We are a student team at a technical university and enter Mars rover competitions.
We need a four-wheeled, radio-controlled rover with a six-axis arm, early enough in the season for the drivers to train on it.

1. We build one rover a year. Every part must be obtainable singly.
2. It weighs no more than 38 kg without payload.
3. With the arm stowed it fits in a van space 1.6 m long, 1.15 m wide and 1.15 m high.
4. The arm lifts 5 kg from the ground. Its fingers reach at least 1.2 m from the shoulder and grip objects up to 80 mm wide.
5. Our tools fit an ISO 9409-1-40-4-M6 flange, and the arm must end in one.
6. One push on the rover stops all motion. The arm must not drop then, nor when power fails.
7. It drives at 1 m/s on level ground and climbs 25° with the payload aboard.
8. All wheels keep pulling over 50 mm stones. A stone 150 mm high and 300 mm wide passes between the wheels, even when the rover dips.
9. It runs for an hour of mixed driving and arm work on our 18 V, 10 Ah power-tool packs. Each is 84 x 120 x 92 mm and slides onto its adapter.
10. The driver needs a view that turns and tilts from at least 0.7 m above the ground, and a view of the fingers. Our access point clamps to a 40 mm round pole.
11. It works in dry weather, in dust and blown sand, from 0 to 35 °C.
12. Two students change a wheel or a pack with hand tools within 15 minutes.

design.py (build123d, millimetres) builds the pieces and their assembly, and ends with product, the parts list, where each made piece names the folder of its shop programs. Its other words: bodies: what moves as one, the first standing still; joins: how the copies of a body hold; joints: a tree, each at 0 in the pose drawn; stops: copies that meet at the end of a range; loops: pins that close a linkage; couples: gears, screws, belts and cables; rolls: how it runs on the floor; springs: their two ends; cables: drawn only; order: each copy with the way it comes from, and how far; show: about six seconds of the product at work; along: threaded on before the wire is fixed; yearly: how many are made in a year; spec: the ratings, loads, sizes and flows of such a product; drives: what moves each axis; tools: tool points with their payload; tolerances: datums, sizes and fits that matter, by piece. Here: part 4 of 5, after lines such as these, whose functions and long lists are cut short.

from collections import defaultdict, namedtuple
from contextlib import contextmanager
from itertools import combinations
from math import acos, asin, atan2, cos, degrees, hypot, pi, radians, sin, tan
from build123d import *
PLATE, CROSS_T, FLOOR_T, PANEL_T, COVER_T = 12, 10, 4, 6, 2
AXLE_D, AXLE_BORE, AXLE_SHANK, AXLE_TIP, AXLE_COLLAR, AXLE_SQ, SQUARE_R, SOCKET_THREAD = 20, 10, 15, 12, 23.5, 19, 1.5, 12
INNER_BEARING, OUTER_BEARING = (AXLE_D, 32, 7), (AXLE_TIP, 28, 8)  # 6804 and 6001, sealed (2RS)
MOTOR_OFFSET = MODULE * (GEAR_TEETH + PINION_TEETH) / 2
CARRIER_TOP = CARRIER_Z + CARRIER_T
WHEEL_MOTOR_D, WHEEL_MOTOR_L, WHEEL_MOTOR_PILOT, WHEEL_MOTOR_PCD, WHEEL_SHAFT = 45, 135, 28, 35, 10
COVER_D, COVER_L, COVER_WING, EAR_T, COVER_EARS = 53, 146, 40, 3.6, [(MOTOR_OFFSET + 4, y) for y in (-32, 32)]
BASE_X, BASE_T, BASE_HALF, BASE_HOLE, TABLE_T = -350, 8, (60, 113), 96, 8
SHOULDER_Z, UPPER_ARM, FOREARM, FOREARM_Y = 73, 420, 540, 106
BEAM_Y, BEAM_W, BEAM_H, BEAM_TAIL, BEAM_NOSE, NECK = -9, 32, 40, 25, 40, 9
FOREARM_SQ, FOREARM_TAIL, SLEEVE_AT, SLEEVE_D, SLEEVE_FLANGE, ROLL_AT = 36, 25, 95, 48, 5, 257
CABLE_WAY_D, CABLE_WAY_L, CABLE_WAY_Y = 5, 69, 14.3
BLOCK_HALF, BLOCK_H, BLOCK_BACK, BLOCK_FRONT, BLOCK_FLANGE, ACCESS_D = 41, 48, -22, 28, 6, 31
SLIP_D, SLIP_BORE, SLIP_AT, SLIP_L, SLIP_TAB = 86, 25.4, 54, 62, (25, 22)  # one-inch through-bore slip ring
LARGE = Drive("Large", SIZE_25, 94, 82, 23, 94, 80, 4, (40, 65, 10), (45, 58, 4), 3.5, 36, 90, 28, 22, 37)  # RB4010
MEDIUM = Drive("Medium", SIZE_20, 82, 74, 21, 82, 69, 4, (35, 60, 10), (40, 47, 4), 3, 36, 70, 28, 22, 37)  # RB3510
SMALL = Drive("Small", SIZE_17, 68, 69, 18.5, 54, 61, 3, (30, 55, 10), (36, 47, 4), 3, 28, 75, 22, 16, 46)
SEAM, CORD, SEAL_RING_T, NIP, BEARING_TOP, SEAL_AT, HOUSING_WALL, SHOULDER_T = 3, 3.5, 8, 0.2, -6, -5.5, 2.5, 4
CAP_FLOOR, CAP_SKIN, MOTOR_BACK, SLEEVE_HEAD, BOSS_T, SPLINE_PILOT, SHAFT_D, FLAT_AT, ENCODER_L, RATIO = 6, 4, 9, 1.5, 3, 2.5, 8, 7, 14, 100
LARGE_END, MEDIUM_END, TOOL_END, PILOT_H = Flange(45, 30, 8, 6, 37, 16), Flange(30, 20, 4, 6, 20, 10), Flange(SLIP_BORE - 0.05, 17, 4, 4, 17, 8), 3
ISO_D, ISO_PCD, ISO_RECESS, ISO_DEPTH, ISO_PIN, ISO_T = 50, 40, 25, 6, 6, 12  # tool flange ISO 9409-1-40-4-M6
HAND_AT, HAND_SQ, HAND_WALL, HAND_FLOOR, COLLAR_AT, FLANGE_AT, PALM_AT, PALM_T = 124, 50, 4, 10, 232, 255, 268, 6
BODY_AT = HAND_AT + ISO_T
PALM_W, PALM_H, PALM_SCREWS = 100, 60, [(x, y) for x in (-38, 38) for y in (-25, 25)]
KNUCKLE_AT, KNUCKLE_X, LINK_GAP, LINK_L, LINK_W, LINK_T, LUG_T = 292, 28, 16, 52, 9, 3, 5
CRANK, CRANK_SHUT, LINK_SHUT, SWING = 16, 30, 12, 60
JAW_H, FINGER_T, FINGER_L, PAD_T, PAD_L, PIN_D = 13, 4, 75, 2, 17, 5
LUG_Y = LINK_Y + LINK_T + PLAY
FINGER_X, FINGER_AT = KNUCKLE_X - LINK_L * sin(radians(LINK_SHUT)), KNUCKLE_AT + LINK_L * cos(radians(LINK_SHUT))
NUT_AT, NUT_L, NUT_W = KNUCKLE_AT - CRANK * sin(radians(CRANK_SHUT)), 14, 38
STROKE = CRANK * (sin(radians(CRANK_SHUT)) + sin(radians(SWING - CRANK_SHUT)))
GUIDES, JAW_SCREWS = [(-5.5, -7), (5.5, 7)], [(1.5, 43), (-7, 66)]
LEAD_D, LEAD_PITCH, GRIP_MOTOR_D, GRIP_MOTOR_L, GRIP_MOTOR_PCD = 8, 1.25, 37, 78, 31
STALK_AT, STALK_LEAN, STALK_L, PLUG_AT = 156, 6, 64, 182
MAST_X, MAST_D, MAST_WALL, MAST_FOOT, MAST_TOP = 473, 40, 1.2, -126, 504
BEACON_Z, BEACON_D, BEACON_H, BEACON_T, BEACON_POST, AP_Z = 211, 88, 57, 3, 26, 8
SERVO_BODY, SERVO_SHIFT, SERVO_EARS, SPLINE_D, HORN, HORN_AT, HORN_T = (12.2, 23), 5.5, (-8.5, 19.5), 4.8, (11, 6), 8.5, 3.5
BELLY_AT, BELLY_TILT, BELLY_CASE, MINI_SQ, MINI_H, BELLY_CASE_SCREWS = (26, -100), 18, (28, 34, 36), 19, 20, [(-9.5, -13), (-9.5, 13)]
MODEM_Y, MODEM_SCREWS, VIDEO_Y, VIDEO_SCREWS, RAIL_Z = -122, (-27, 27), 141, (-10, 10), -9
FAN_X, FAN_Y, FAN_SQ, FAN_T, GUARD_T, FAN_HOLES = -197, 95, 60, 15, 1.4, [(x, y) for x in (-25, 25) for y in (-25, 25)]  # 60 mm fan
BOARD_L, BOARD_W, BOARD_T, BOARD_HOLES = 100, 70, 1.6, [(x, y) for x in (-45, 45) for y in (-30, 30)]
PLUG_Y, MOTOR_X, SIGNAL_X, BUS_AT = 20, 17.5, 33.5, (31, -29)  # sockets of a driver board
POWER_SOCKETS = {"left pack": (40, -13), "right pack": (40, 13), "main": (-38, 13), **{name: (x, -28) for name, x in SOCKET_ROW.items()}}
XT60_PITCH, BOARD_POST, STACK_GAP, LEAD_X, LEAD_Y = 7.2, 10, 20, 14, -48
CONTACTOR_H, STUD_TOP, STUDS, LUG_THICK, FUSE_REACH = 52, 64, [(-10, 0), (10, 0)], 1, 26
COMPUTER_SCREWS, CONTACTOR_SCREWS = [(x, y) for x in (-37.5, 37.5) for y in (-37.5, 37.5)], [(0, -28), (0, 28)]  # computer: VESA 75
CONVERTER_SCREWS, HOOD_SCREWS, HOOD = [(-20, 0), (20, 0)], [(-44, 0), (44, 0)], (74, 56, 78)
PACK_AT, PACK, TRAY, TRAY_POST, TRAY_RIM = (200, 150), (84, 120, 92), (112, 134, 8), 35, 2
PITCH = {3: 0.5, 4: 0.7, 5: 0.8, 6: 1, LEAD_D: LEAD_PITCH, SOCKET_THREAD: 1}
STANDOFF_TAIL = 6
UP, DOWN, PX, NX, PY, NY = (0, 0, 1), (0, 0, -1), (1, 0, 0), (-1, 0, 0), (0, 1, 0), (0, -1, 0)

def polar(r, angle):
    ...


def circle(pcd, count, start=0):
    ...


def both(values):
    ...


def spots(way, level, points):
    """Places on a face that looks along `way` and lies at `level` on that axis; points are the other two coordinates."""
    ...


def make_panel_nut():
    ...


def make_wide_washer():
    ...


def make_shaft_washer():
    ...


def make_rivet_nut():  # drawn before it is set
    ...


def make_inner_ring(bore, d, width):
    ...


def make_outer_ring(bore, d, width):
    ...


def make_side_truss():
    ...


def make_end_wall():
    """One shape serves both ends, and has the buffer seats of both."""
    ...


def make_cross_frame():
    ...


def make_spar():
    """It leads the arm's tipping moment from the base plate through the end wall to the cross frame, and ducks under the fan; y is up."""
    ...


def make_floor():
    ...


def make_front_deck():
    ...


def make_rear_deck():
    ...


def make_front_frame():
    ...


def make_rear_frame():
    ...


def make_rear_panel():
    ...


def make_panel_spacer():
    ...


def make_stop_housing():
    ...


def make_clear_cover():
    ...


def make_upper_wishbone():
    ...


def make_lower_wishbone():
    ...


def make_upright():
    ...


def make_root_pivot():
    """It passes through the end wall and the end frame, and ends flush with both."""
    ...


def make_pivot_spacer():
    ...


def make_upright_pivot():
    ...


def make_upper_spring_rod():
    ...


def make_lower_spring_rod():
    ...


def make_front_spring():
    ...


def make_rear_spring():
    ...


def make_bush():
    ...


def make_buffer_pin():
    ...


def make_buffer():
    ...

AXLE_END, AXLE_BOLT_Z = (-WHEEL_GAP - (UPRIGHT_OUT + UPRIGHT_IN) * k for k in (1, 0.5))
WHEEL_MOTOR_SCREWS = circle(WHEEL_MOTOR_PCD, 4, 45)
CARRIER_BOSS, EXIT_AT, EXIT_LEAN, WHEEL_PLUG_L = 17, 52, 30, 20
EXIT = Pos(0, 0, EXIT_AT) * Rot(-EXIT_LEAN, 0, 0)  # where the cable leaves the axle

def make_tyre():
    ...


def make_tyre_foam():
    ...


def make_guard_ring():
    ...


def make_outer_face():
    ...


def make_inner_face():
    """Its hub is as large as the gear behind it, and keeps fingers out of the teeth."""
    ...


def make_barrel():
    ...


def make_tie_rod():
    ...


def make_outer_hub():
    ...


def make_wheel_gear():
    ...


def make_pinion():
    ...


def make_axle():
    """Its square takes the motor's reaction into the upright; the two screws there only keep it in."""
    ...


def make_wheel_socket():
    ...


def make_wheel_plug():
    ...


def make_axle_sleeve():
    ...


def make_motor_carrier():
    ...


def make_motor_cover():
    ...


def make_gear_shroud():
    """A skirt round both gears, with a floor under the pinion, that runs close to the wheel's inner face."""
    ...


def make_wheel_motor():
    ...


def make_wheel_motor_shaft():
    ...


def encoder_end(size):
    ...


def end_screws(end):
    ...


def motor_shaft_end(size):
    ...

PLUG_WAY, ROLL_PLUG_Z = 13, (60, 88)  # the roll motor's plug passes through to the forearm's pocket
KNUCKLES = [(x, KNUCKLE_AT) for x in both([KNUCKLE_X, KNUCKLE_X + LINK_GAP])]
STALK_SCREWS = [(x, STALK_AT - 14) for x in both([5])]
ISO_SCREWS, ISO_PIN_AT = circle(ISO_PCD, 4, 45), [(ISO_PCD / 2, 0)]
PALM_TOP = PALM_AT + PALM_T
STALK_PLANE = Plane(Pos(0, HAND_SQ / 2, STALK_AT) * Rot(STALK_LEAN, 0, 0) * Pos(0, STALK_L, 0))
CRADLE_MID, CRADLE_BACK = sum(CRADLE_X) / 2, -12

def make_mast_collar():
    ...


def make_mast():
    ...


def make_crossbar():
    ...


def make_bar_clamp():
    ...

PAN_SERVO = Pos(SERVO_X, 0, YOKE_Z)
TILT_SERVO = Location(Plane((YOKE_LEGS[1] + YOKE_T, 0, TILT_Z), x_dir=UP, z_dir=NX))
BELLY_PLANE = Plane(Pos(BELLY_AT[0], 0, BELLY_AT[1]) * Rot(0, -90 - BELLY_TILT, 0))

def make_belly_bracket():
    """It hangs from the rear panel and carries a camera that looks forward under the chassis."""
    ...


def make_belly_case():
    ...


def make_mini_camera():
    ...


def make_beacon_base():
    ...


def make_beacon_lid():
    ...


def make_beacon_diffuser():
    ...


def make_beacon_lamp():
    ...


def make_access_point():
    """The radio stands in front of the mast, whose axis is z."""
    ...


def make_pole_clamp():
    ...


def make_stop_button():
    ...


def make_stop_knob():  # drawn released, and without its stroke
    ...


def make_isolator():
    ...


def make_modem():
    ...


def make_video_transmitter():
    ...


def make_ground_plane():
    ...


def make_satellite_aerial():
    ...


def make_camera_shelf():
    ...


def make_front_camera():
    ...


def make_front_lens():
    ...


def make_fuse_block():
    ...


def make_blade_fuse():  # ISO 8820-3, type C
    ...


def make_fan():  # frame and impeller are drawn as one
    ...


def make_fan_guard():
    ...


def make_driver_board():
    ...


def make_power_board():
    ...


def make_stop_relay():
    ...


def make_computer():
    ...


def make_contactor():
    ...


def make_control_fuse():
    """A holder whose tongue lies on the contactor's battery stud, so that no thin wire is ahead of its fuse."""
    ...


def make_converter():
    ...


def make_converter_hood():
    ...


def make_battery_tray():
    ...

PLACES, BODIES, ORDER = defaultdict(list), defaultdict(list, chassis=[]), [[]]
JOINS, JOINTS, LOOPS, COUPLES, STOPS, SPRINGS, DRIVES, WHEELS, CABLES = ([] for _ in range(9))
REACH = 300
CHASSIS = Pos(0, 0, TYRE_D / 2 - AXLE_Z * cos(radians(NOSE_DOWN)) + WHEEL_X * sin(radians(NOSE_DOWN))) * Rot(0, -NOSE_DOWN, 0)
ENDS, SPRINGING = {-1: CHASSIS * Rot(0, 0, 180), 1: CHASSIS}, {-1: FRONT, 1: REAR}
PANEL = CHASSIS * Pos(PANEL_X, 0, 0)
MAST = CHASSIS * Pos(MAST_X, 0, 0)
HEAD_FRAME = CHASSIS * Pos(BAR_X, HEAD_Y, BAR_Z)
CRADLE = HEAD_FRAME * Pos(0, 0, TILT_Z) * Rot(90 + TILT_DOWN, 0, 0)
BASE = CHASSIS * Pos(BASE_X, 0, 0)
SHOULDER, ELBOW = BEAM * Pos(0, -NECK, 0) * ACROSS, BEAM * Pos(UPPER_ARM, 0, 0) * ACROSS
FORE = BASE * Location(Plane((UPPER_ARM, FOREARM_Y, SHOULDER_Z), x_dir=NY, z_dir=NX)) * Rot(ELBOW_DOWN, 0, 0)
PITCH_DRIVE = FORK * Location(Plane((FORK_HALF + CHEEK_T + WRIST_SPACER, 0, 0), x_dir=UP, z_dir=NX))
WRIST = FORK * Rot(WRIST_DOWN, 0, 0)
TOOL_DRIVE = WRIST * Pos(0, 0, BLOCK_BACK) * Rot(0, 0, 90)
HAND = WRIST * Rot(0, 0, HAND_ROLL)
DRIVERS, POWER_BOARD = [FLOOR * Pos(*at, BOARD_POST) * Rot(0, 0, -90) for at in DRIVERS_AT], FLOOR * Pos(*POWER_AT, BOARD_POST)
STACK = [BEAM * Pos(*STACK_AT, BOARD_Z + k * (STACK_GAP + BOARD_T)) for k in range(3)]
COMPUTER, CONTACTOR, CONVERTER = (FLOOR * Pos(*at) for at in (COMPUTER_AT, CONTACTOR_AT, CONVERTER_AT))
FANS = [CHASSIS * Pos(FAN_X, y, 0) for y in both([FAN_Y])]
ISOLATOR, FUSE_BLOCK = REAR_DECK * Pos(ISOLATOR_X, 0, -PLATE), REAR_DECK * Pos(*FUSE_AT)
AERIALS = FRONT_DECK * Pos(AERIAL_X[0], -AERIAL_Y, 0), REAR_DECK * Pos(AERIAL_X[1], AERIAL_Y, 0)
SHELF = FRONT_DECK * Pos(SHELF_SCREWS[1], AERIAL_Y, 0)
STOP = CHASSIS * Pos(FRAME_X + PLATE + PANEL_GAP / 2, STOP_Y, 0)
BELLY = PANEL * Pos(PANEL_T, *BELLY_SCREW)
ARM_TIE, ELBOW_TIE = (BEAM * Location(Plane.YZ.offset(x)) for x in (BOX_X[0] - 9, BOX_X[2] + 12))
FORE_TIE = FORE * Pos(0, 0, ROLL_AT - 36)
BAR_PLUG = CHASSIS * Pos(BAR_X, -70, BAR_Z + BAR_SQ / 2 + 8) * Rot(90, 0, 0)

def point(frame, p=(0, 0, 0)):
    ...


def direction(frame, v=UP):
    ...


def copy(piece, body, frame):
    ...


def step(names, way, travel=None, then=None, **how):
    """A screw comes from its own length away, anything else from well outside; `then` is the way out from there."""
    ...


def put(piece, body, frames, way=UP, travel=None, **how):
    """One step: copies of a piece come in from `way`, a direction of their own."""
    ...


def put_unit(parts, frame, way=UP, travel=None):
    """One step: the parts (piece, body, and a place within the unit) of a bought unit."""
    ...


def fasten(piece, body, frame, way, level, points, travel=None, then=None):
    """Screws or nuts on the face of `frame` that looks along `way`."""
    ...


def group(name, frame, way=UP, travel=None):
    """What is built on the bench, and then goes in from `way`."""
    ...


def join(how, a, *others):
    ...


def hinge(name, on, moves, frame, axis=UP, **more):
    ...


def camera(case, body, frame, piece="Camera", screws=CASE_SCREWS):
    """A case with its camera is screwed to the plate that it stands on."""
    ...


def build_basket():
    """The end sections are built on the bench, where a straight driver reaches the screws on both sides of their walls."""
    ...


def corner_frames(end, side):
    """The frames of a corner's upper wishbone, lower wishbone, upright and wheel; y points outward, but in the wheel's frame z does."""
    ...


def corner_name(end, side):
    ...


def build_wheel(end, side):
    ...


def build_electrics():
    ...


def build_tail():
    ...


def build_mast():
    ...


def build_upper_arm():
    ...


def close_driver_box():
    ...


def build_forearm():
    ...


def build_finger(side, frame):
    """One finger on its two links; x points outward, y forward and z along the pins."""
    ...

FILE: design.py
def build_hand():
    rotor = HAND * Rot(0, 0, 90 / TOOL_END.count)  # its set screw bears on the web between a pin and a screw of the shaft
    step([copy("Slip ring stator", "wrist", WRIST), copy("Slip ring rotor", "hand", rotor)], direction(HAND))
    fasten("Button screw M4x8", "wrist", WRIST, PY, BLOCK_H / 2 + 2, [SLIP_TAB])
    fasten("Set screw M4x8", "hand", rotor, PX, TOOL_END.d / 2 + 8, [(0, HAND_AT - 4.5)])
    flange = put("Tool flange", "hand", HAND)
    fasten("Cap screw M4x16", "hand", HAND, UP, BODY_AT - ISO_DEPTH, end_screws(TOOL_END))
    join("press", flange, *fasten(f"Dowel {ISO_PIN}x12", "hand", HAND, UP, BODY_AT - ISO_DEPTH, ISO_PIN_AT))
    body = put("Hand body", "hand", HAND)
    for piece in ("Hand sleeve", "Cap screw M6x20"):
        fasten(piece, "hand", HAND, UP, BODY_AT + HAND_FLOOR + SLEEVE_HEAD, ISO_SCREWS, REACH)
    join("press", body, *fasten("Hand plug", "hand", HAND, PX, HAND_SQ / 2, [(0, PLUG_AT)]))
    with group("gripper", HAND):
        put("Palm", "hand", HAND)
        by = put_unit([("Grip motor", "hand"), ("Lead screw", "lead screw")], HAND * Pos(0, 0, PALM_AT), DOWN)
        fasten("Sunk screw M3x12", "hand", HAND, UP, PALM_TOP, circle(GRIP_MOTOR_PCD, 2))
        nut = put("Grip nut", "grip nut", HAND * Pos(0, 0, NUT_AT))
        guides = fasten("Guide screw", "hand", HAND, UP, PALM_TOP, GUIDES)
        for side, turn in (("left", 0), ("right", 180)):
            build_finger(side, HAND * Rot(0, 0, turn) * Location(Plane.XZ))
        for way in (PY, NY):
            fasten("Cap screw M3x10", "hand", HAND, way, way[1] * (LUG_Y + LUG_T), KNUCKLES)
    fasten("Cap screw M4x25", "hand", HAND, UP, PALM_TOP, PALM_SCREWS)
    for way in (PX, NX):
        fasten("Lock nut M4", "hand", HAND, DOWN, FLANGE_AT, [(x, y) for x, y in PALM_SCREWS if x * way[0] > 0], 10, then=way)
    with group("hand camera", HAND, PY):
        put("Camera stalk", "hand", HAND)
        camera("Hand camera case", "hand", HAND * Location(STALK_PLANE))
    fasten("Tapping screw 2.9x13", "hand", HAND, PY, HAND_SQ / 2 + 5, STALK_SCREWS)
    JOINTS.append({"name": "grip", "type": "slide", "on": "hand", "moves": "grip nut", "at": point(HAND, (0, 0, NUT_AT)), "axis": direction(HAND), "range": [0, STROKE]})
    hinge("lead screw", "hand", "lead screw", HAND * Pos(0, 0, PALM_AT), DOWN)
    COUPLES.append({"follows": "lead screw", "drive": "grip", "ratio": 360 / LEAD_PITCH, "between": [by[1], nut]})
    STOPS.extend([{"joint": "grip", "at": 0, "between": ["Jaw pad-1", "Jaw pad-2"]}, {"joint": "grip", "at": STROKE, "between": [nut, guides[0]]}])
    DRIVES.append({"joint": "grip", "by": by, "rated": 650, "peak": 1200, "speed": 3.3})  # the controller tightens the nut to 900 N, and the screw locks itself


def build_cable_ties():
    for piece, body, frame, link in (("Upper arm tie", "upper arm", ARM_TIE, "Upper arm-1"), ("Elbow tie", "upper arm", ELBOW_TIE, "Upper arm-1"), ("Forearm tie", "forearm", FORE_TIE, "Small housing-1")):
        join("tie", put(piece, body, frame, in_place="tied"), link)


def pack_frame(side):
    return CHASSIS * Pos(PACK_AT[0], side * PACK_AT[1], 0) * Rot(0, 0, 90 - 90 * side)


def build_batteries():
    for side, strap_ in ((-1, "Left strap"), (1, "Right strap")):
        frame = pack_frame(side)
        with group(strap_.split()[0].lower() + " pack", frame):
            pack = put("Battery", "chassis", frame)
            join("snap", pack, put("Battery adapter", "chassis", frame, NY))
        join("tie", put(strap_, "chassis", CHASSIS, in_place="tied"), pack, "Rear deck-1")


build_basket()
for end_ in ENDS:
    for side_ in (-1, 1):
        build_wheel(end_, side_)
build_electrics()
build_tail()
build_mast()
build_upper_arm()
build_forearm()
build_cable_ties()
close_driver_box()
build_batteries()


# ---------------------------------------------------------------- cables
#
# Rails
#   18 V packs     two packs of 10 Ah, each through a 40 A fuse and an ideal diode on the power board, then the isolator; the drivers share out 40 A among them
#   18 V drives    contactor, then four 30 A blade fuses: left wheels, right wheels, base, arm (two-core leads of 4 mm2, XT60 plugs)
#   18 V control   a 7.5 A fuse on the contactor's battery stud: the converter, and through 3 A on the power board the logic of all drivers
#   18 V run       from control through the stop button: the coils of the contactor and the stop relay, and all ten brakes, 1.8 A; the button cuts the drives and drops the brakes
#   12 V, 5 A      converter: computer and both fans; the computer passes it on to the radios, the beacon and the front camera
#   5 V, 3 A       converter, through the computer: board cameras, and the servos by way of the stop relay on the power board, out and back in the computer's lead; each driver board makes its own for logic and encoders
# Drivers (on each board two three-phase bridges of 20 A with current sensing and MR30 plugs, two encoder inputs and two brake outputs;
# one five-core bus carries CAN, control and run from the power board through all six, and its CAN pair ends in 120 ohms
# on the power board and on the top board of the arm housing, the only one whose solder jumper is closed)
#   basket, left and right    front and rear wheel of that side with their brakes, through a plug on each axle: 20 A in the windings at peak, 9 A each from the rail
#   basket, middle            base motor with its brake and encoder
#   arm housing, top          shoulder and elbow, with their brakes and encoders
#   arm housing, middle       forearm roll, through a plug in the forearm, and tool roll, with their brakes and encoders
#   arm housing, bottom       wrist pitch, and on two legs of a bridge the gripper, through the slip ring
# The hand camera's USB lead passes the slip ring, and runs inside the gripper's sleeve and the bus's sleeve to the computer.
# Leads are drawn through the axles and the forearm with their crimped contacts bare, and these are then pushed into the plugs' shells.

RED_WIRE, GREY_WIRE, ORANGE_WIRE, BROWN_WIRE, GREEN_WIRE = (c + " plastic" for c in ("#c81e1e", "#8c8f94", "#e07a1e", "#6b4226", "#1f9a6a"))
BLACK_WIRE, SLEEVE = "black rubber", "#161616 rubber"


def via(body, frame, *points):
    return [(body, point(frame, p), None) for p in points]


def out_of(body, frame, p, way, straight=0):
    """A cable's start at a terminal, and the length for which it runs straight."""
    ends = [p, tuple(Vector(p) + Vector(way).normalized() * straight)] if straight else [p]
    return [(body, point(frame, q), direction(frame, way)) for q in ends]


def back(nodes):
    return [(body, p, way and [-v for v in way]) for body, p, way in reversed(nodes)]


def into(*terminal):
    return back(out_of(*terminal))


def cable(d, finish, *legs):
    """Where no direction is given, a cable follows the arc through a point and its two neighbours. Two finishes make a flat lead of two cores."""
    nodes, through = [node for leg in legs for node in leg], []
    for k, (body, p, way) in enumerate(nodes):
        if not way:
            before, after = Vector(p) - Vector(nodes[k - 1][1]), Vector(nodes[k + 1][1]) - Vector(p)
            way = [round(v, 4) for v in (before / before.length**2 + after / after.length**2).normalized()]
        through.append([body, p, way])
    cores = [(finish, 0)] if isinstance(finish, str) else list(zip(finish, both([d / 4])))
    CABLES.extend({"d": d / len(cores), "finish": core, "through": [[body, [p[0] + aside, *p[1:]], way] for body, p, way in through]} for core, aside in cores)


def basket(*points):
    return via("chassis", CHASSIS, *points)


def terminal(frame, p, way, straight=0):
    return out_of("chassis", frame, p, way, straight)


def edge_socket(board_, x, body="chassis", d=6):
    return out_of(body, board_, (x, PLUG_Y, BOARD_T + d / 2), PY, BOARD_W / 2 - PLUG_Y)


def motor_socket(board_, side, body="chassis", d=6):
    """A motor's plug; the cores for its encoder and brake branch off to the socket beside it."""
    z, edge = BOARD_T + 2.5, BOARD_W / 2
    cable(1.6, GREY_WIRE, out_of(body, board_, (side * SIGNAL_X, edge - 6, z), PY, 7), via(body, board_, (side * (SIGNAL_X + MOTOR_X) / 2, edge + 9, z)), into(body, board_, (side * MOTOR_X, edge - 6, z), PY, 7))
    return edge_socket(board_, side * MOTOR_X, body, d)


def power_socket(name, pole=0):
    x, y = POWER_SOCKETS[name]
    return terminal(POWER_BOARD, (x, y + pole * XT60_PITCH / 2, BOARD_T), UP, 16 if pole else 8)


def bus_socket(board_, side, body="chassis", straight=8):
    return out_of(body, board_, (side * BUS_AT[0], BUS_AT[1], BOARD_T), UP, straight)


def port(k):
    """The computer's sockets: six look to the rear, six to the left."""
    return terminal(COMPUTER, (52, 11 * k - 38, 31), PX, 26) if k < 6 else terminal(COMPUTER, (16 * k - 130 - 4 * (k > 10), -55, 35), NY, 3)


def fuse_terminal(y):
    return terminal(FUSE_BLOCK, (-23, y, 5.5), NX, 8)


def encoder(body, frame, size, way, straight=0):
    r = size.motor_d / 2 - 0.75
    return into(body, frame, (way[0] * r, way[1] * r, 8 + encoder_end(size)), way, straight)


def wire_supply():
    left, right = ([terminal(pack_frame(side), (x, LEAD_Y, 9), UP, 16) for x in both([LEAD_X])] for side in (-1, 1))
    isolator = [terminal(ISOLATOR, (0, y, -44), DOWN, 3) for y in both([12])]
    studs = [terminal(CONTACTOR, (x, 0, 64), UP, 3) for x in both([10])]
    outlets = [terminal(CONVERTER, (x, -20, 18), NY, 12) for x in (20, 0, -20)]
    cable(4, RED_WIRE, left[0], basket((197, -101, 52), (164, -99, 42), (152, -99, 25), (133, -101, -16)), back(power_socket("left pack", 1)))
    cable(4, BLACK_WIRE, left[1], basket((162, -107, 48), (136, -109, 14), (134, -109, -19)), back(power_socket("left pack", -1)))
    cable(4, RED_WIRE, right[0], basket((166, 77, 60), (140, 40, 14), (132, 28, -22), (71, -42, -70), (66, -51, -71)), back(power_socket("right pack", 1)))
    cable(4, BLACK_WIRE, right[1], basket((186, 73, 65), (129, 12, -22), (79, -45, -64), (73, -54, -67)), back(power_socket("right pack", -1)))
    cable(5, RED_WIRE, power_socket("main", 1), basket((96, -61, -85), (134, -59, -87), (167, -52, -90), (255, -25, -99)), back(isolator[0]))
    cable(5, RED_WIRE, isolator[1], basket((200, -20, -69)), back(studs[1]))
    cable(5, RED_WIRE, studs[0], basket((76, 22, -33), (235, -7, -15), (268, -9, 7)), back(fuse_terminal(-37)))
    cable(5, BLACK_WIRE, power_socket("main", -1), basket((8, -87, -56), (124, -67, -36), (233, -49, -6), (268, -42, 5)), back(fuse_terminal(-46)))
    cable(2.5, RED_WIRE, terminal(CONTACTOR, (STUDS[1][0], -FUSE_REACH, CONTACTOR_H + 8), NY, 6), basket((40, -35, -82), (-18, -104, -88), (-26, -128, -92)), back(power_socket("control")))
    cable(3, GREY_WIRE, power_socket("coil"), basket((2, -124, -92), (-8, -60, -95), (-8, 10, -105)), back(terminal(CONTACTOR, (-21, 0, 20), NX, 3)))
    cable(4, GREY_WIRE, power_socket("stop"), basket((30, -152, -92), (75, -140, -86), (126, -90, -72), (175, -68, -62), (232, -72, -50), (254, -110, -48), (262, -150, -48), (330, -176, -44), (395, -186, -48), (449, -194, -61)), back(terminal(STOP, (0, 0, -34), DOWN, 3)))
    cable(4, RED_WIRE, power_socket("converter"), basket((-18, 4, -102), (-21, 110, -113)), back(outlets[0]))
    cable(4, RED_WIRE, outlets[1], basket((-70, 114, -116)), back(port(10)))
    cable(3, BLACK_WIRE, outlets[2], basket((-95, 89, -53), (-103, 87, -44)), back(terminal(FANS[1], (FAN_SQ / 2, -12, -8), PX, 2)))
    cable(3, BLACK_WIRE, terminal(FANS[1], (12, -FAN_SQ / 2, -8), NY, 2), back(terminal(FANS[0], (12, FAN_SQ / 2, -8), PY, 2)))
    cable(7, RED_WIRE, fuse_terminal(11), basket((277, 6, 12), (172, -80, -52), (142, -90, -65), (82, -104, -72), (30, -120, -74), (-30, -140, -84), (-100, -152, -98)), back(edge_socket(DRIVERS[0], 0, d=7)))
    cable(7, GREY_WIRE, fuse_terminal(21), basket((276, 30, 16), (196, 29, 13), (155, 23, -7), (116, -9, -52), (91, -19, -69), (34, -22, -76), (-87, -49, -95), (-122, -61, -91)), back(edge_socket(DRIVERS[1], 0, d=7)))
    cable(7, RED_WIRE, fuse_terminal(31), basket((277, 41, 15), (204, 41, -38), (153, 34, -49), (50, 20, -54), (-59, 20, -92), (-94, 24, -93), (-130, 31, -90)), back(edge_socket(DRIVERS[2], 0, d=7)))
    cable(3, GREY_WIRE, port(8), basket((-190, 84, -84), (-135, 20, -76), (-60, -110, -80), (0, -160, -84), (38, -152, -92)), back(power_socket("computer")))
    cable(4, GREY_WIRE, power_socket("bus"), basket((4, -156, -92), (-100, -192, -92), (-222, -198, -90)), back(bus_socket(DRIVERS[0], 1)))
    for a, b in zip(DRIVERS, DRIVERS[1:]):
        half = (b.position - a.position).length / 2
        cable(4, GREY_WIRE, bus_socket(a, -1), terminal(a, (-half, BUS_AT[1], BOARD_T + 8 + half - BUS_AT[0]), NX), back(bus_socket(b, 1)))


def wheel_lead(end, side, *to_corner):
    """Under the lower wishbone to the plug on the axle, and from its socket through the axle into the motor's cover."""
    name, (_, lower, upright, fixed) = corner_name(end, side), corner_frames(end, side)
    post = name + " upright"
    cable(6, GREY_WIRE, *to_corner, via(name + " lower wishbone", lower, (0, 40, -22), (0, 104, -24)), via(post, upright, (0, -72, -116)), into(post, fixed, (0, 0, AXLE_END - WHEEL_PLUG_L + 4), DOWN, 6))
    cable(6, GREY_WIRE, out_of(post, fixed, (0, 0, AXLE_END + 4), UP, EXIT_AT - 10 - AXLE_END), out_of(post, fixed * EXIT, (0, 0, 6), UP, 28), via(post, fixed, (26, 40, 118)),
          into(post, fixed, (MOTOR_OFFSET, WHEEL_MOTOR_D / 2 - 0.75, CARRIER_TOP + COVER_L - 19), (-0.4, 1, -1), 6))


def wire_wheels():
    wheel_lead(-1, -1, motor_socket(DRIVERS[0], -1), basket((-179, -28, -46), (-256, -21, -77), (-272, -25, -88), (-337, -63, -135)))
    wheel_lead(1, -1, motor_socket(DRIVERS[0], 1), basket((-91, -167, -96), (16, -168, -104), (100, -140, -107), (127, -123, -106), (181, -96, -107), (226, -58, -103), (260, -37, -104), (300, -31, -114)))
    wheel_lead(-1, 1, motor_socket(DRIVERS[2], 1), basket((-133, 149, -19), (-262, 79, -73), (-341, 75, -139)))
    wheel_lead(1, 1, motor_socket(DRIVERS[2], -1), basket((-101, 63, -65), (-46, 65, -67), (32, 69, -81), (129, 105, -107), (218, 61, -102), (258, 29, -103), (300, 25, -116)))


def round_elbow(y, radius):
    """A turn round the elbow's shaft: from behind it on the upper arm to above it on the forearm."""
    x, z = BASE_X + UPPER_ARM, SHOULDER_Z + 36 - radius
    return out_of("upper arm", CHASSIS, (x + radius, y, z), UP) + out_of("forearm", CHASSIS, (x, y, z + radius), NX)


def under_arm_tie(z):
    return out_of("upper arm", ARM_TIE, (BEAM_W + 5.1, z, 0), UP)


def under_elbow_tie(y, d):
    return out_of("upper arm", ELBOW_TIE, (y, -(BEAM_H + d) / 2 - 0.1, 0), UP)


def under_fore_tie(angle, d):
    return out_of("forearm", FORE_TIE, (*polar((SMALL.d + d) / 2 + 0.1, angle), 0), UP)


def encoder_cores(body, frame, size, on_cable):
    """The encoder's thin cores arch along the motor, and hang down to its cable."""
    r, z = size.motor_d / 2, encoder_end(size)
    for k, finish in enumerate((RED_WIRE, ORANGE_WIRE, GREEN_WIRE)):
        cable(1.4, finish, back(encoder(body, frame, size, (*polar(1, 135 + 8 * k), 0), 2)), via(body, frame, (*polar(r + 12, 145 + 5 * k), z + 26), (-r - 16, -6, z + 44 + 2 * k)), on_cable)


def wire_driver_box():
    """The supply's sleeve forks into three plugs, and short leads take the bus from board to board."""
    for k, board_ in enumerate(STACK[1:]):
        cable(5, (RED_WIRE, BLACK_WIRE), out_of("upper arm", STACK[0], (0, 49 + 4 * k, 8), UP), back(edge_socket(board_, 0, "upper arm")))
    for side, a, b in zip((1, -1), STACK, STACK[1:]):
        way = [(side * x, y, z) for x, y, z in ((44, -22, 16), (58, -14, 27), (44, -22, 38))]
        cable(2, GREY_WIRE, bus_socket(a, side, "upper arm", 2), via("upper arm", a, *way), back(bus_socket(b, side, "upper arm", 2)))


def wire_arm():
    """The sleeves hang in loops for the base, are coiled for the wrist, and are laid round the shoulder and the elbow so that unfolding slackens them."""
    low, middle, top = STACK
    turret, upper, fore, fork = (lambda *points, body=body: via(body, CHASSIS, *points) for body in ("turret", "upper arm", "forearm", "fork"))
    cable(6, BLACK_WIRE, motor_socket(DRIVERS[1], -1), basket((-165, -42, -29), (-275, -31, -103), (-288, -45, -134), (-323, -62, -155)), encoder("chassis", BASE, LARGE, NY, 14))
    cable(10, SLEEVE, fuse_terminal(44), basket((247, 46, 8), (164, -34, 10), (84, -102, 12), (29, -127, 7), (-83, -156, -17), (-200, -169, -30), (-281, -127, -37), (-428, -147, -43), (-490, -109, -86), (-506, -63, -60), (-483, -47, -21), (-439, -41, 8)), turret((-414, -14, 26), (-403, 25, 65), (-379, 41, 89)),
          upper((-351, 43, 94)), under_arm_tie(5.2), upper((-170, 63, 60)), back(edge_socket(low, 0, "upper arm", 10)))
    bus_way = [*basket((-232, 38, -81), (-252, -17, -61), (-252, -118, -57), (-281, -153, -40), (-441, -151, -36), (-495, -121, -97), (-523, -55, -112), (-517, -23, -53), (-449, -50, 18)),
               *turret((-418, -31, 35), (-401, 2, 51), (-382, 28, 65)), *upper((-350, 41, 71)), *under_arm_tie(-5.2), *upper((-193, 55, 36))]
    grip_way = [*under_elbow_tie(17.6, 10), *upper((82, 19, 12), (90, 23, 10), (116, 40, 16)), *round_elbow(51, 60), *under_fore_tie(36, 10),
                *fork((-271, 61, 94), (-386, 60, 82), (-407, 53, 102), (-412, 46, 132), (-392, 41, 161), (-317, 40, 163), (-294, 55, 137), (-299, 72, 106), (-324, 80, 89), (-398, 73, 102), (-449, 71, 116), (-499, 92, 106)),
                *into("wrist", WRIST, (0, SLIP_D / 2, SLIP_AT + 10), (0, 1, -0.8), 8)]
    bus_end = into("upper arm", low, (-39, 48, 9), PY, 8)
    cable(10, SLEEVE, port(7), bus_way, bus_end)
    cable(3, GREY_WIRE, bus_socket(DRIVERS[2], -1), basket((-243, 66, -88)), bus_way, bus_end, via("upper arm", low, (-31, 20, 15), (-29, -12, 18)), back(bus_socket(low, -1, "upper arm", 2)))
    cable(3, BLACK_WIRE, port(7), bus_way, upper((-110, 28, 38), (-30, 10, 46)), grip_way)
    cable(10, SLEEVE, motor_socket(low, -1, "upper arm", 10), upper((-54, 5, 43), (-46, 8, 44)), under_elbow_tie(7.4, 10), upper((82, 9, 12), (91, 14, 10), (115, 30, 16)), round_elbow(40, 60), under_fore_tie(20, 10),
          fork((-236, 47, 97), (-292, 33, 122), (-352, 28, 140), (-411, 32, 130), (-448, 32, 101), (-494, 38, 81), (-522, 44, 35), (-521, 42, -30), (-526, 34, -95), (-545, 8, -150), (-557, -66, -184), (-544, -120, -150), (-512, -138, -80)), encoder("fork", PITCH_DRIVE, MEDIUM, NY, 14))
    cable(10, SLEEVE, motor_socket(low, 1, "upper arm", 10), upper((-26, 2, 45), (-18, 6, 46)), grip_way)
    cable(5, BLACK_WIRE, motor_socket(middle, -1, "upper arm", 5), upper((-73, 5, 36), (-48, 23, 39)), under_elbow_tie(25.4, 5), upper((56, 31, 33), (88, 50, 25), (108, 61, 38)), round_elbow(64, 44), under_fore_tie(50, 5),
          fork((-266, 80, 96), (-372, 88, 105), (-386, 83, 121), (-386, 77, 137), (-373, 71, 153), (-322, 71, 153), (-309, 80, 139), (-309, 90, 125), (-323, 98, 111), (-389, 82, 109), (-440, 86, 107)), via("wrist", CHASSIS, (-443, 122, 120), (-355, 113, 136)), encoder("wrist", TOOL_DRIVE, MEDIUM, PX, 3))
    cable(4, BLACK_WIRE, motor_socket(middle, 1, "upper arm", 4), upper((-43, -2, 45), (-27, 27, 39)), under_elbow_tie(30, 4), upper((48, 38, 38), (90, 75, 18)), fore((145, 97, 48)),
          out_of("forearm", FORE, (0, CABLE_WAY_Y, -FOREARM_TAIL), UP, FOREARM_TAIL + 29), into("forearm", FORE, (0, 0, ROLL_PLUG_Z[0]), DOWN))
    cable(4, BLACK_WIRE, out_of("forearm", FORE, (0, 0, ROLL_PLUG_Z[1]), UP), into("forearm", FORE, (0, 0, ROLL_AT + encoder_end(SMALL)), DOWN, 12))
    at_shoulder, at_elbow = out_of("turret", CHASSIS, (-306, -137, 18), (-1, -0.5, 0)), out_of("upper arm", CHASSIS, (50, -133, 12), (1, -1, 1))
    cable(5, BLACK_WIRE, motor_socket(top, -1, "upper arm", 5), upper((-79, -36, -18), (-103, -61, -27), (-125, -90, 13), (-149, -102, 20), (-220, -123, 21)), at_shoulder, encoder("turret", SHOULDER, LARGE, NY, 3))
    cable(5, BLACK_WIRE, motor_socket(top, 1, "upper arm", 5), upper((-43, -39, -21), (-2, -83, -22)), at_elbow, encoder("upper arm", ELBOW, MEDIUM, NY, 3))
    encoder_cores("turret", SHOULDER, LARGE, back(at_shoulder))
    encoder_cores("upper arm", ELBOW, MEDIUM, back(at_elbow))
    slip = HAND_AT - 4
    cable(4, RED_WIRE, out_of("hand", HAND, (*polar(22, -50), slip), (*polar(1, -50), 0), 14), via("hand", HAND, (74, -30, 150)),
          out_of("hand", HAND, (HAND_SQ / 2 + 16, 0, PLUG_AT), NX, 22), into("hand", HAND, (-2, 0, PALM_AT - GRIP_MOTOR_L), (1, 0, -0.8)))
    cable(2, BLACK_WIRE, out_of("hand", HAND, (*polar(22, -80), slip), (*polar(1, -80), 0), 8), via("hand", HAND, (28, -62, 150), (50, -40, 192), (54, -6, 192)), into("hand", HAND, (HAND_SQ / 2, 0, PLUG_AT), PX, 8))
    cable(3, BLACK_WIRE, out_of("hand", HAND, (0, 22, slip), PY, 8), via("hand", HAND, (0, 69, 125)), into("hand", HAND * Location(STALK_PLANE), (0, 0, 0), DOWN, 6))


def coil(centre, radius, turns, z0, rise):
    """Spare cable, wound loosely: each turn lies a little aside of the one under it."""
    steps = [(k / 6, polar(radius - 4 * (k // 6 % 3), -75 - 60 * k), polar(9, 23 * k)) for k in range(6 * turns)]
    return [(centre[0] + x + u, centre[1] + y + v, z0 + rise * (turns - turn)) for turn, (x, y), (u, v) in steps]

def wire_equipment():
    plug = lambda x: terminal(BAR_PLUG, (x, 5, 92), UP, 3)
    servo_lead = lambda frame: into("camera yoke", HEAD_FRAME * frame, (0, SERVO_SHIFT - SERVO_BODY[1] / 2, -15), NY, 2)
    cable(7, BLACK_WIRE, port(0), basket((-1, 107, -105), (102, 109, -98), (163, 111, -116), (231, 57, -114), (266, 34, -106), (329, 27, -117), (431, 11, -166)), terminal(MAST, (-8, 8, MAST_FOOT), UP, MAST_TOP - 22 - MAST_FOOT), basket((480, -7, 512), (490, -19, 514)), back(terminal(BAR_PLUG, (0, 0, 0), DOWN, 2)))
    cable(3, (ORANGE_WIRE, BROWN_WIRE), plug(4), via("chassis", HEAD_FRAME, (15, 28, 20), (32, 31, 13), (31, 47, -13), (36, 44, -48)), via("camera yoke", HEAD_FRAME, (62, 16, -67), (67, -19, -68), (52, -24, -63)), servo_lead(PAN_SERVO))
    cable(3, (ORANGE_WIRE, BROWN_WIRE), plug(0), via("chassis", HEAD_FRAME, (10, 23, 26), (31, 32, 26), (26, 53, -1), (26, 48, -60)), via("camera yoke", HEAD_FRAME, (58, 24, -99), (69, -19, -99), (56, -23, -93)), servo_lead(TILT_SERVO))
    cable(3, (RED_WIRE, BLACK_WIRE), plug(-4), via("chassis", HEAD_FRAME, (-16, 27, 21), (-33, 33, 14), (-27, 53, -9), (-21, 49, -50), (-42, 42, -120)), via("camera cradle", HEAD_FRAME, (-25, 38, -157), (12, 40, -156), (21, 49, -115), (5, 43, -78)), into("camera cradle", CRADLE, (CRADLE_MID, 0, CRADLE_BACK), DOWN, 6))
    cable(5, BLACK_WIRE, terminal(MAST, (-56, 22, AP_Z + 62), NX, 2), basket(*coil((308, 108), 92, 6, 28, 6.5)), basket((245, 90, 38), (212, 104, 39), (159, 114, 30), (29, 111, -67)), back(port(1)))
    cable(3, BLACK_WIRE, port(2), basket((-53, 133, -99), (-14, 115, -97), (10, 102, -94), (50, 76, -91), (78, 57, -89), (165, -20, -78), (239, -35, -66), (271, -37, -62), (292, -43, -60), (395, -39, -26), (404, -50, -7), (423, -54, 21), (441, -52, 149), (451, -37, 167)), terminal(MAST, (-BEACON_POST - 2, 0, BEACON_Z - 2), UP, 9), back(terminal(MAST, (-33, 0, BEACON_Z + 20), (1, 0, -1.5))))
    cable(5, GREY_WIRE, port(3), basket((-74, 146, -114), (-52, 136, -120), (30, 78, -119), (71, 60, -118), (99, 40, -113), (126, 13, -106), (190, -46, -116), (231, -64, -133), (259, -73, -142), (396, -96, -160), (449, -110, -159)), back(terminal(PANEL, (-19, MODEM_Y, RAIL_Z - 79), DOWN, 2)))
    cable(5, GREY_WIRE, port(4), basket((-71, 155, -101), (28, 151, -102), (128, 152, -105), (160, 151, -107), (266, 158, -102), (298, 165, -98), (366, 179, -102), (391, 187, -111), (430, 198, -133), (464, 200, -155), (502, 160, -216), (516, 117, -149)), back(terminal(PANEL, (PANEL_T + 8, VIDEO_Y + 8, RAIL_Z - 22), DOWN, 2)))
    cable(4, BLACK_WIRE, port(11), basket((-130, 72, -83), (10, 42, -66), (60, 34, -58), (110, 28, -64), (270, -10, -100), (420, -14, -135), (479, -11, -141), (503, -4, -165)), back(terminal(BELLY * Location(BELLY_PLANE), (MINI_SQ / 2, 0, MINI_H / 2), PX, 8)))
    cable(3, BLACK_WIRE, port(5), basket((-92, 167, -93), (-81, 160, -86), (-71, 154, -79), (-12, 147, -61), (36, 148, -55), (106, 154, -38), (120, 160, -29), (156, 180, 2), (278, 191, 13)), back(terminal(AERIALS[1], (-28, 0, 8), NX, 2)))
    cable(3, BLACK_WIRE, port(6), basket((-254, 93, -52), (-258, 182, -54), (-255, 231, -60), (-277, 266, -50), (-325, 276, -15), (-344, 251, 4)), back(terminal(AERIALS[0], (0, -28, 8), NY, 2)))
    cable(4, BLACK_WIRE, port(9), basket((-204, -16, -76), (-240, -122, -52), (-287, -152, -31), (-334, -161, -6)), back(terminal(SHELF, (14, 0, 30), NX, 2)))


wire_arm()
wire_driver_box()
wire_wheels()
wire_supply()
wire_equipment()

# ---------------------------------------------------------------- product

WHITE, IVORY, CREAM, YELLOW, GREEN, RED, BLACK = (c + " plastic" for c in ("#ecece6", "#ddd8c8", "#e8dfb8", "#e6cc78", "#3fc43c", "#c8242a", "#1c1c1e"))
ALU, STRONG_ALU, STAINLESS = "aluminium 6061-T6", "aluminium 7075-T6", "stainless steel 303"

MADE = [  # material, finish, pieces
    ("PA6", WHITE, ["Floor", "Side truss", "End wall", "Cross frame", "Front deck", "Rear deck", "Front frame", "Rear frame", "Rear panel", "Panel spacer", "Mast collar", "Battery tray",
                    "Outer face", "Inner face", "Large cap", "Medium cap"]),
    ("PA6", IVORY, ["Upper wishbone", "Lower wishbone", "Upright"]),
    ("PC", "clear", ["Clear cover", "Box lid"]),
    ("acrylic", "#f2f0e4 plastic", ["Beacon diffuser"]),
    ("rubber NR", "black rubber", ["Jaw pad"]),
    (STAINLESS, "stainless steel", ["Knuckle pin", "Finger pin"]),
    ("alloy steel 42CrMo4", "blackened steel", ["Pinion"]),
    ("spring steel", "#1c1c1e paint", ["Front spring", "Rear spring"]),
    ("brass C360", "brass", ["Grip nut"]),
    (STRONG_ALU, "aluminium", ["Root pivot", "Upright pivot", "Upper spring rod", "Lower spring rod", "Axle", "Wheel gear", "Large hub", "Elbow shaft", "Roll shaft", "Wrist shaft", "Tool shaft", "Finger link", "Finger crank",
                               "Buffer pin", "Base plate", "Turntable", "Large bearing clamp", "Medium bearing clamp", "Small bearing clamp", "Large cap sleeve", "Medium cap sleeve", "Hand sleeve", "Tool flange"]),
    (ALU, "#ecece6 paint", ["Medium housing"]),
    (ALU, "aluminium", ["Guard ring", "Tie rod", "Pivot spacer", "Outer hub", "Motor carrier", "Spar", "Base housing", "Shoulder housing", "Small housing", "Small cap", "Large seal ring",
                        "Medium seal ring", "Small seal ring", "Upper arm", "Shoulder insert", "Elbow insert", "Forearm", "Roll sleeve", "Fork base", "Drive cheek", "Idler cheek", "Wrist spacer", "Wrist block", "Idler plug",
                        "Palm", "Finger plate", "Jaw", "Mast", "Crossbar", "Ground plane"]),
    ("PA12", WHITE, ["Hand body", "Camera stalk"]),
    ("ABS", WHITE, ["Barrel", "Camera shelf"]),
    ("ABS", CREAM, ["Motor cover", "Gear shroud", "Beacon base", "Beacon lid", "Pan head", "Camera yoke", "Servo gear", "Camera cradle", "Mast camera case"]),
    ("ABS", YELLOW, ["Arm tray", "Driver box", "Stop housing", "Converter hood", "Base hood", "Wrist hood", "Hand camera case"]),
    ("ABS", GREEN, ["Bar clamp", "Spare clamp"]),
    ("ABS", RED, ["Belly bracket", "Belly case"]),
    ("FR4", "green", ["Driver board", "Power board"]),
]


def thread(d, start, end, male=False):
    return {"male": male, "d": d, "pitch": PITCH.get(d, 1.5), "from": list(start), "to": list(end)}


def threads(d, depth, way, level, points):
    return [thread(d, point(spot), point(spot, (0, 0, -depth))) for spot in spots(way, level, points)]


def unit(name, **parts):
    """The parts of a bought unit: finish, grams and threads."""
    return {piece.replace("_", " "): {"bought": name, "finish": finish, "grams": grams, **({"threads": more[0]} if more else {})} for piece, (finish, grams, *more) in parts.items()}


def arm_motor(piece, name, size, grams):
    parts = {piece: ("#8c9096 paint", grams, threads(3, 8, UP, 0, circle(size.motor_pcd, 4, 45))), piece + " shaft": ("steel", 12, threads(4, 11, UP, motor_shaft_end(size), [(0, 0)])), piece + " encoder": (BLACK, 20)}
    return unit(f"geared brushless motor {name}, with spring-applied brake and battery-free multi-turn absolute encoder (SSI)", **parts)


def drive_parts(size, reducer_grams, bearing_grams):
    kind, (spline, cup, wave), (bore, _, width) = size.name, reducer_grams, size.bearing
    return {**unit(f"strain wave reducer set CSG-{size.reducer.size}-{RATIO}-2A", **{kind + " circular spline": ("blackened steel", spline), kind + " flexspline": ("steel", cup), kind + " wave generator": ("steel", wave)}),
            **unit(f"crossed roller bearing RB{bore}{width}", **{kind + " output bearing inner ring": ("steel", round(0.27 * bearing_grams)), kind + " output bearing outer ring": ("steel", round(0.73 * bearing_grams))}),
            **unit("shaft seal {} x {} x {}, NBR rubber".format(*size.seal), **{kind + " lip seal": ("black rubber", 5)}),
            kind + " O-ring": {"bought": f"ORING {size.reducer.d}x{CORD}", "finish": "black rubber", "material": "rubber NBR"}}


BOUGHT = {
    **unit("knobby tyre 12.5 x 2.75 with foam insert", Tyre=("#2a2826 rubber", 440), Tyre_foam=("grey foam", 45)),
    **unit("geared brushless motor 45 mm, 18 V 120 W, 21:1, with spring-applied brake, encoder (SSI) and keyed shaft", Wheel_motor=("steel", 650, threads(4, 8, UP, 0, WHEEL_MOTOR_SCREWS)), Wheel_motor_shaft=("steel", 25)),
    **unit("motor socket and plug, 3 poles of 20 A and 6 of 2 A, M12 x 1, crimp contacts", Wheel_socket=(BLACK, 8, [thread(SOCKET_THREAD, (0, 0, 0), (0, 0, -8), True)]), Wheel_plug=(BLACK, 10)),
    **unit("inline plug and socket, 9 poles of 5 A, crimp contacts", Roll_plug=(BLACK, 10)),
    **drive_parts(LARGE, (195, 65, 160), 160),
    **drive_parts(MEDIUM, (115, 45, 120), 130),
    **drive_parts(SMALL, (65, 30, 55), 120),
    **arm_motor("Main motor", "36 mm, 18 V 100 W, 19:1", LARGE, 380),
    **arm_motor("Elbow motor", "36 mm, 18 V 70 W, 26:1", MEDIUM, 300),
    **arm_motor("Wrist motor", "36 mm, 18 V 50 W, 7:1", MEDIUM, 250),
    **arm_motor("Roll motor", "28 mm, 18 V 35 W, 9:1", SMALL, 170),
    **unit("geared DC motor 37 mm, 18 V 12 W, 50:1, with encoder (SSI), thrust bearings for 1.5 kN and M8 threaded shaft", Grip_motor=("steel", 190, threads(3, 8, UP, 0, circle(GRIP_MOTOR_PCD, 2))), Lead_screw=("steel", 20, [thread(LEAD_D, (0, 0, PALM_T), (0, 0, 42), True)])),
    **unit("through-bore slip ring, 12 x 5 A", Slip_ring_stator=("#57503f paint", 280), Slip_ring_rotor=("aluminium", 120, threads(4, 9, PX, 22, [(0, HAND_AT - 4.5)]))),
    **unit("micro servo 5 V, 0.2 N m", Servo=(BLACK, 12), Servo_horn=("aluminium", 1.5)),
    **unit("flanged polymer bush 8 x 10 x 10", Bush=("#55575a plastic", 1)),
    **unit("rubber sleeve 7.5 x 20 x 16", Buffer=("black rubber", 5)),
    **unit("rubber cable sleeve 8 mm", Axle_sleeve=("black rubber", 0.4)),
    **unit("rubber cable grommet 38 mm", **{"Grommet 38x30x10": ("black rubber", 5)}),
    **unit("nylon cable tie 4.8 x 200", Upper_arm_tie=(BLACK, 1)),
    **unit("nylon cable tie 4.8 x 250", Elbow_tie=(BLACK, 1.2)),
    **unit("nylon cable tie 4.8 x 300", Forearm_tie=(BLACK, 1.5)),
    **unit("shoulder screw 4 mm, M3", Guide_screw=("steel", 4, [thread(3, (0, 0, 0), (0, 0, -5), True)])),
    **unit("washer ISO 7093, M5", Wide_washer=("stainless steel", 1.5)),
    **unit("washer ISO 7093, M4", Shaft_washer=("stainless steel", 0.8)),
    **unit("blind rivet nut M4, flat head", Rivet_nut=("zinc steel", 1.6, [thread(4, (0, 0, -4), (0, 0, -11))])),
    **unit("panel nut M22 x 1.5", Panel_nut=(BLACK, 2, [thread(22, (0, 0, 0), (0, 0, 4))])),
    **unit("push-in cable grommet, 12 mm", Hand_plug=("black rubber", 6)),
    **unit("emergency stop button 22 mm, 1 NC, 24 V 3 A", Stop_button=(BLACK, 35, [thread(22, (0, 0, 0), (0, 0, -34), True)]), Stop_knob=(RED, 15)),
    **unit("battery isolator switch 48 V 100 A", Isolator=(RED, 90, [thread(22, (0, 0, 0), (0, 0, PLATE + 7), True)])),
    **unit("contactor, coil 18 V 3 W, contact 100 A", Contactor=(BLACK, 140, [thread(6, (*at, CONTACTOR_H), (*at, STUD_TOP), True) for at in STUDS])),
    **unit("stud-mounted fuse holder with blade fuse, 32 V 7.5 A", Control_fuse=(BLACK, 8)),
    **unit("relay for circuit boards, coil 18 V 0.4 W, contact 5 A", Stop_relay=(BLACK, 4)),
    **unit("fuse block for four blade fuses, with negative bar, 32 V 100 A", Fuse_block=(YELLOW, 45)),
    **unit("blade fuse 32 V 30 A", Blade_fuse=("#1f8a55 plastic", 2)),
    **unit("DC converter 18 V to 12 V 5 A and 5 V 3 A", Converter=("aluminium", 130, threads(4, 8, DOWN, 0, CONVERTER_SCREWS))),
    **unit("fanless computer 12 V 15 W with CAN port and inertial unit", Computer=("#303236 paint", 380, threads(4, 8, DOWN, 0, COMPUTER_SCREWS))),
    **unit("power-tool battery pack 18 V 10 Ah, with protection circuit and thermistor", Battery=(BLACK, 980)),
    **unit("slide-on adapter for the pack, with contact blades and screw terminals, 18 V 40 A", Battery_adapter=(BLACK, 80)),
    **unit("cam-buckle strap 25 mm, left-handed", Left_strap=("#77757a fabric", 30)),
    **unit("cam-buckle strap 25 mm, right-handed", Right_strap=("#77757a fabric", 30)),
    **unit("fan 60 mm, 12 V 1.5 W", Fan=(BLACK, 30)),
    **unit("wire fan guard 60 mm", Fan_guard=("chrome", 8)),
    **unit("board camera 32 mm, 5 V 1 W", Camera=(BLACK, 20)),
    **unit("mini camera 19 mm, 5 V 1 W", Mini_camera=(BLACK, 9)),
    **unit("bullet camera 12 V 2 W", Front_camera=(WHITE, 60, threads(3, 7, DOWN, 0, [(8, y) for y in both([8])])), Front_lens=(BLACK, 3)),
    **unit("satellite aerial with adhesive pad", Satellite_aerial=("#34363a plastic", 45)),
    **unit("radio modem 12 V 3 W with whip aerial", Modem=("#3a3c40 plastic", 170, threads(3, 8, PX, 0, [(y, 0) for y in MODEM_SCREWS]))),
    **unit("video transmitter 12 V 3 W with mushroom aerial", Video_transmitter=("#d8d2c8 plastic", 35, threads(3, 8, NX, 0, [(y, 0) for y in VIDEO_SCREWS]))),
    **unit("outdoor access point 12 V 6 W with pole clamp", Access_point=(WHITE, 230), Pole_clamp=("stainless steel", 18)),
    **unit("LED ring 12 V 3 W", Beacon_lamp=(WHITE, 15)),
    **unit("inline plug and socket, 8 poles", Bar_connector=("#8a93a0 plastic", 30)),
    **unit("slotted spring pin ISO 8752, 3 x 14", Spring_pin_3x14=("blackened steel", 0.5)),
    **unit("slotted spring pin ISO 8752, 4 x 14", Spring_pin_4x14=("blackened steel", 0.8)),
    **unit("slotted spring pin ISO 8752, 5 x 16", Spring_pin_5x16=("blackened steel", 1.5)),
    **unit("slotted spring pin ISO 8752, 5 x 30", Spring_pin_5x30=("blackened steel", 2.8)),
    **unit("standoff M3 x 20, male and female", Standoff_M3x20=("aluminium", 1.1, [thread(3, (0, 0, 0), (0, 0, -STANDOFF_TAIL), True), thread(3, (0, 0, 20), (0, 0, 12.5))])),
    **unit("spacer pillar M3 x 10, tapped through", Pillar_M3x10=("aluminium", 0.6, threads(3, BOARD_POST, UP, BOARD_POST, [(0, 0)]))),
    **unit("spacer pillar M4 x 35, tapped through", Pillar_M4x35=("aluminium", 3, threads(4, TRAY_POST, UP, TRAY_POST, [(0, 0)]))),
    **{f"{name} bearing {ring} ring": {"bought": f"BEARING {number}"} for name, number in (("Inner wheel", 6804), ("Outer wheel", 6001), ("Idler", 6802), ("Pan", 6801)) for ring in ("inner", "outer")},
}
STANDARDS = {"Cap screw": "ISO4762", "Button screw": "ISO7380", "Sunk screw": "ISO10642", "Set screw": "ISO4026", "Tapping screw": "TAPPING", "Lock nut": "ISO10511", "Insert": "INSERT", "Dowel": "ISO2338"}


def folder(piece):
    return "camera_case" if piece.endswith("camera case") else piece.lower().replace(" ", "_")


PIECES = {piece: {"folder": folder(piece), "material": material, "finish": finish} for material, finish, pieces in MADE for piece in pieces} | BOUGHT
PIECES |= {piece: {"bought": f"{STANDARDS[kind]} {size}", "finish": "brass" if kind == "Insert" else "zinc steel"} for piece in PLACES for kind, _, size in [piece.rpartition(" ")] if kind in STANDARDS}


def copies(piece, part):
    return [place * part for place in PLACES[piece]]


TOOL_POINT, PAYLOAD = point(HAND, (0, 0, FINGER_AT + FINGER_L - PAD_L / 2)), 5

# Solid dowels keep the wrist's bearings in line: each of these stacks is screwed up, reamed through in one pass and marked as a set.
REAMED_STACKS = [("Drive cheek", "Fork base"), ("Idler cheek", "Fork base"), ("Drive cheek", "Wrist spacer", "Medium seal ring", "Medium housing"), ("Wrist block", "Medium seal ring", "Medium housing")]
TOLERANCES = {"together": [list(pair) for pair in sorted({pair for stack in REAMED_STACKS for pair in combinations(stack, 2)})]}

product = {
    "name": "Mars rover",
    "yearly": 1,
    "pieces": PIECES,
    "bodies": BODIES,
    "joins": JOINS,
    "joints": JOINTS,
    "loops": LOOPS,
    "couples": COUPLES,
    "stops": STOPS,
    "springs": SPRINGS,
    "drives": DRIVES,
    # The controller weighs the load by the shoulder's current, and keeps the full payload within 0.75 m ahead of the shoulder, or the rear wheels lift; sideways it may reach right out.
    "tools": [{"on": "Palm-1", "at": TOOL_POINT, "payload_kg": PAYLOAD}],
    "rolls": {"along": [-1, 0, 0], "wheels": WHEELS},
    "cables": CABLES,
    "tolerances": TOLERANCES,
    "order": ORDER[0],
    "show": [
        {"move": {"roll": 400, "elbow": 70, "camera pan": -80}, "seconds": 1.5},
        {"move": {"shoulder": 110, "elbow": 110, "grip": STROKE}, "seconds": 1.5},
        {"move": {"shoulder": 140, "elbow": 112, "wrist pitch": -35, "camera tilt": -10}, "seconds": 1.2},
        {"move": {"grip": 4}, "seconds": 0.6},
        {"move": {"shoulder": 90, "elbow": 95, "base": 60, "forearm roll": 70, "wrist pitch": 40, "tool roll": 90}, "seconds": 1.5},
    ],
    "spec": {
        "grams": 38000,
        "volts": 18,
        "loads": [{"on": "Palm-1", "newtons": 9.81 * PAYLOAD, "way": DOWN, "at": TOOL_POINT}],
        "work": [{"drive": "grip", "by": "motor", "out": "left crank", "travel": SWING, "newtons": 3000, "rated": 650}],
    },
}

if __name__ == "__main__":
    assembly = Compound(children=[
        *copies("Floor", make_floor()),  # Floor
        *copies("End wall", make_end_wall()),  # End wall
        *copies("Buffer pin", make_buffer_pin()),  # Buffer pin
        *copies("Buffer", make_buffer()),  # Buffer
        *copies("Wide washer", make_wide_washer()),  # Wide washer
        *copies("Shaft washer", make_shaft_washer()),  # Shaft washer
        *copies("Rivet nut", make_rivet_nut()),  # Rivet nut
        *copies("Spar", make_spar()),  # Spar
        *copies("Cross frame", make_cross_frame()),  # Cross frame
        *copies("Side truss", make_side_truss()),  # Side truss
        *copies("Upright", make_upright()),  # Upright
        *copies("Bush", make_bush()),  # Bush
        *copies("Upright pivot", make_upright_pivot()),  # Upright pivot
        *copies("Upper wishbone", make_upper_wishbone()),  # Upper wishbone
        *copies("Upper spring rod", make_upper_spring_rod()),  # Upper spring rod
        *copies("Root pivot", make_root_pivot()),  # Root pivot
        *copies("Pivot spacer", make_pivot_spacer()),  # Pivot spacer
        *copies("Lower wishbone", make_lower_wishbone()),  # Lower wishbone
        *copies("Lower spring rod", make_lower_spring_rod()),  # Lower spring rod
        *copies("Front spring", make_front_spring()),  # Front spring
        *copies("Front deck", make_front_deck()),  # Front deck
        *copies("Front frame", make_front_frame()),  # Front frame
        *copies("Axle", make_axle()),  # Axle
        *copies("Wheel socket", make_wheel_socket()),  # Wheel socket
        *copies("Wheel plug", make_wheel_plug()),  # Wheel plug
        *copies("Wheel gear", make_wheel_gear()),  # Wheel gear
        *copies("Inner wheel bearing inner ring", make_inner_ring(*INNER_BEARING)),  # Inner wheel bearing inner ring
        *copies("Inner wheel bearing outer ring", make_outer_ring(*INNER_BEARING)),  # Inner wheel bearing outer ring
        *copies("Inner face", make_inner_face()),  # Inner face
        *copies("Guard ring", make_guard_ring()),  # Guard ring
        *copies("Motor carrier", make_motor_carrier()),  # Motor carrier
        *copies("Wheel motor", make_wheel_motor()),  # Wheel motor
        *copies("Wheel motor shaft", make_wheel_motor_shaft()),  # Wheel motor shaft
        *copies("Pinion", make_pinion()),  # Pinion
        *copies("Gear shroud", make_gear_shroud()),  # Gear shroud
        *copies("Motor cover", make_motor_cover()),  # Motor cover
        *copies("Axle sleeve", make_axle_sleeve()),  # Axle sleeve
        *copies("Tie rod", make_tie_rod()),  # Tie rod
        *copies("Barrel", make_barrel()),  # Barrel
        *copies("Tyre", make_tyre()),  # Tyre
        *copies("Tyre foam", make_tyre_foam()),  # Tyre foam
        *copies("Outer hub", make_outer_hub()),  # Outer hub
        *copies("Outer wheel bearing inner ring", make_inner_ring(*OUTER_BEARING)),  # Outer wheel bearing inner ring
        *copies("Outer wheel bearing outer ring", make_outer_ring(*OUTER_BEARING)),  # Outer wheel bearing outer ring
        *copies("Outer face", make_outer_face()),  # Outer face
        *copies("Rear spring", make_rear_spring()),  # Rear spring
        *copies("Rear deck", make_rear_deck()),  # Rear deck
        *copies("Rear frame", make_rear_frame()),  # Rear frame
        *copies("Driver board", make_driver_board()),  # Driver board
        *copies("Power board", make_power_board()),  # Power board
        *copies("Stop relay", make_stop_relay()),  # Stop relay
        *copies("Computer", make_computer()),  # Computer
        *copies("Converter", make_converter()),  # Converter
        *copies("Contactor", make_contactor()),  # Contactor
        *copies("Control fuse", make_control_fuse()),  # Control fuse
        *copies("Converter hood", make_converter_hood()),  # Converter hood
        *copies("Clear cover", make_clear_cover()),  # Clear cover
        *copies("Fan", make_fan()),  # Fan
        *copies("Fan guard", make_fan_guard()),  # Fan guard
        *copies("Battery tray", make_battery_tray()),  # Battery tray
        *copies("Isolator", make_isolator()),  # Isolator
        *copies("Panel nut", make_panel_nut()),  # Panel nut
        *copies("Fuse block", make_fuse_block()),  # Fuse block
        *copies("Blade fuse", make_blade_fuse()),  # Blade fuse
        *copies("Ground plane", make_ground_plane()),  # Ground plane
        *copies("Satellite aerial", make_satellite_aerial()),  # Satellite aerial
        *copies("Camera shelf", make_camera_shelf()),  # Camera shelf
        *copies("Front camera", make_front_camera()),  # Front camera
        *copies("Front lens", make_front_lens()),  # Front lens
        *copies("Mast collar", make_mast_collar()),  # Mast collar
        *copies("Stop housing", make_stop_housing()),  # Stop housing
        *copies("Stop button", make_stop_button()),  # Stop button
        *copies("Stop knob", make_stop_knob()),  # Stop knob
        *copies("Panel spacer", make_panel_spacer()),  # Panel spacer
        *copies("Rear panel", make_rear_panel()),  # Rear panel
        *copies("Modem", make_modem()),  # Modem
        *copies("Video transmitter", make_video_transmitter()),  # Video transmitter
        *copies("Belly bracket", make_belly_bracket()),  # Belly bracket
        *copies("Belly case", make_belly_case()),  # Belly case
        *copies("Mini camera", make_mini_camera()),  # Mini camera
        *copies("Mast", make_mast()),  # Mast
        *copies("Access point", make_access_point()),  # Access point
        *copies("Pole clamp", make_pole_clamp()),  # Pole clamp
        *copies("Beacon base", make_beacon_base()),  # Beacon base
        *copies("Beacon lamp", make_beacon_lamp()),  # Beacon lamp
        *copies("Beacon diffuser", make_beacon_diffuser()),  # Beacon diffuser
        *copies("Beacon lid", make_beacon_lid()),  # Beacon lid
        *copies("Crossbar", make_crossbar()),  # Crossbar
        *copies("Bar clamp", make_bar_clamp()),  # Bar clamp
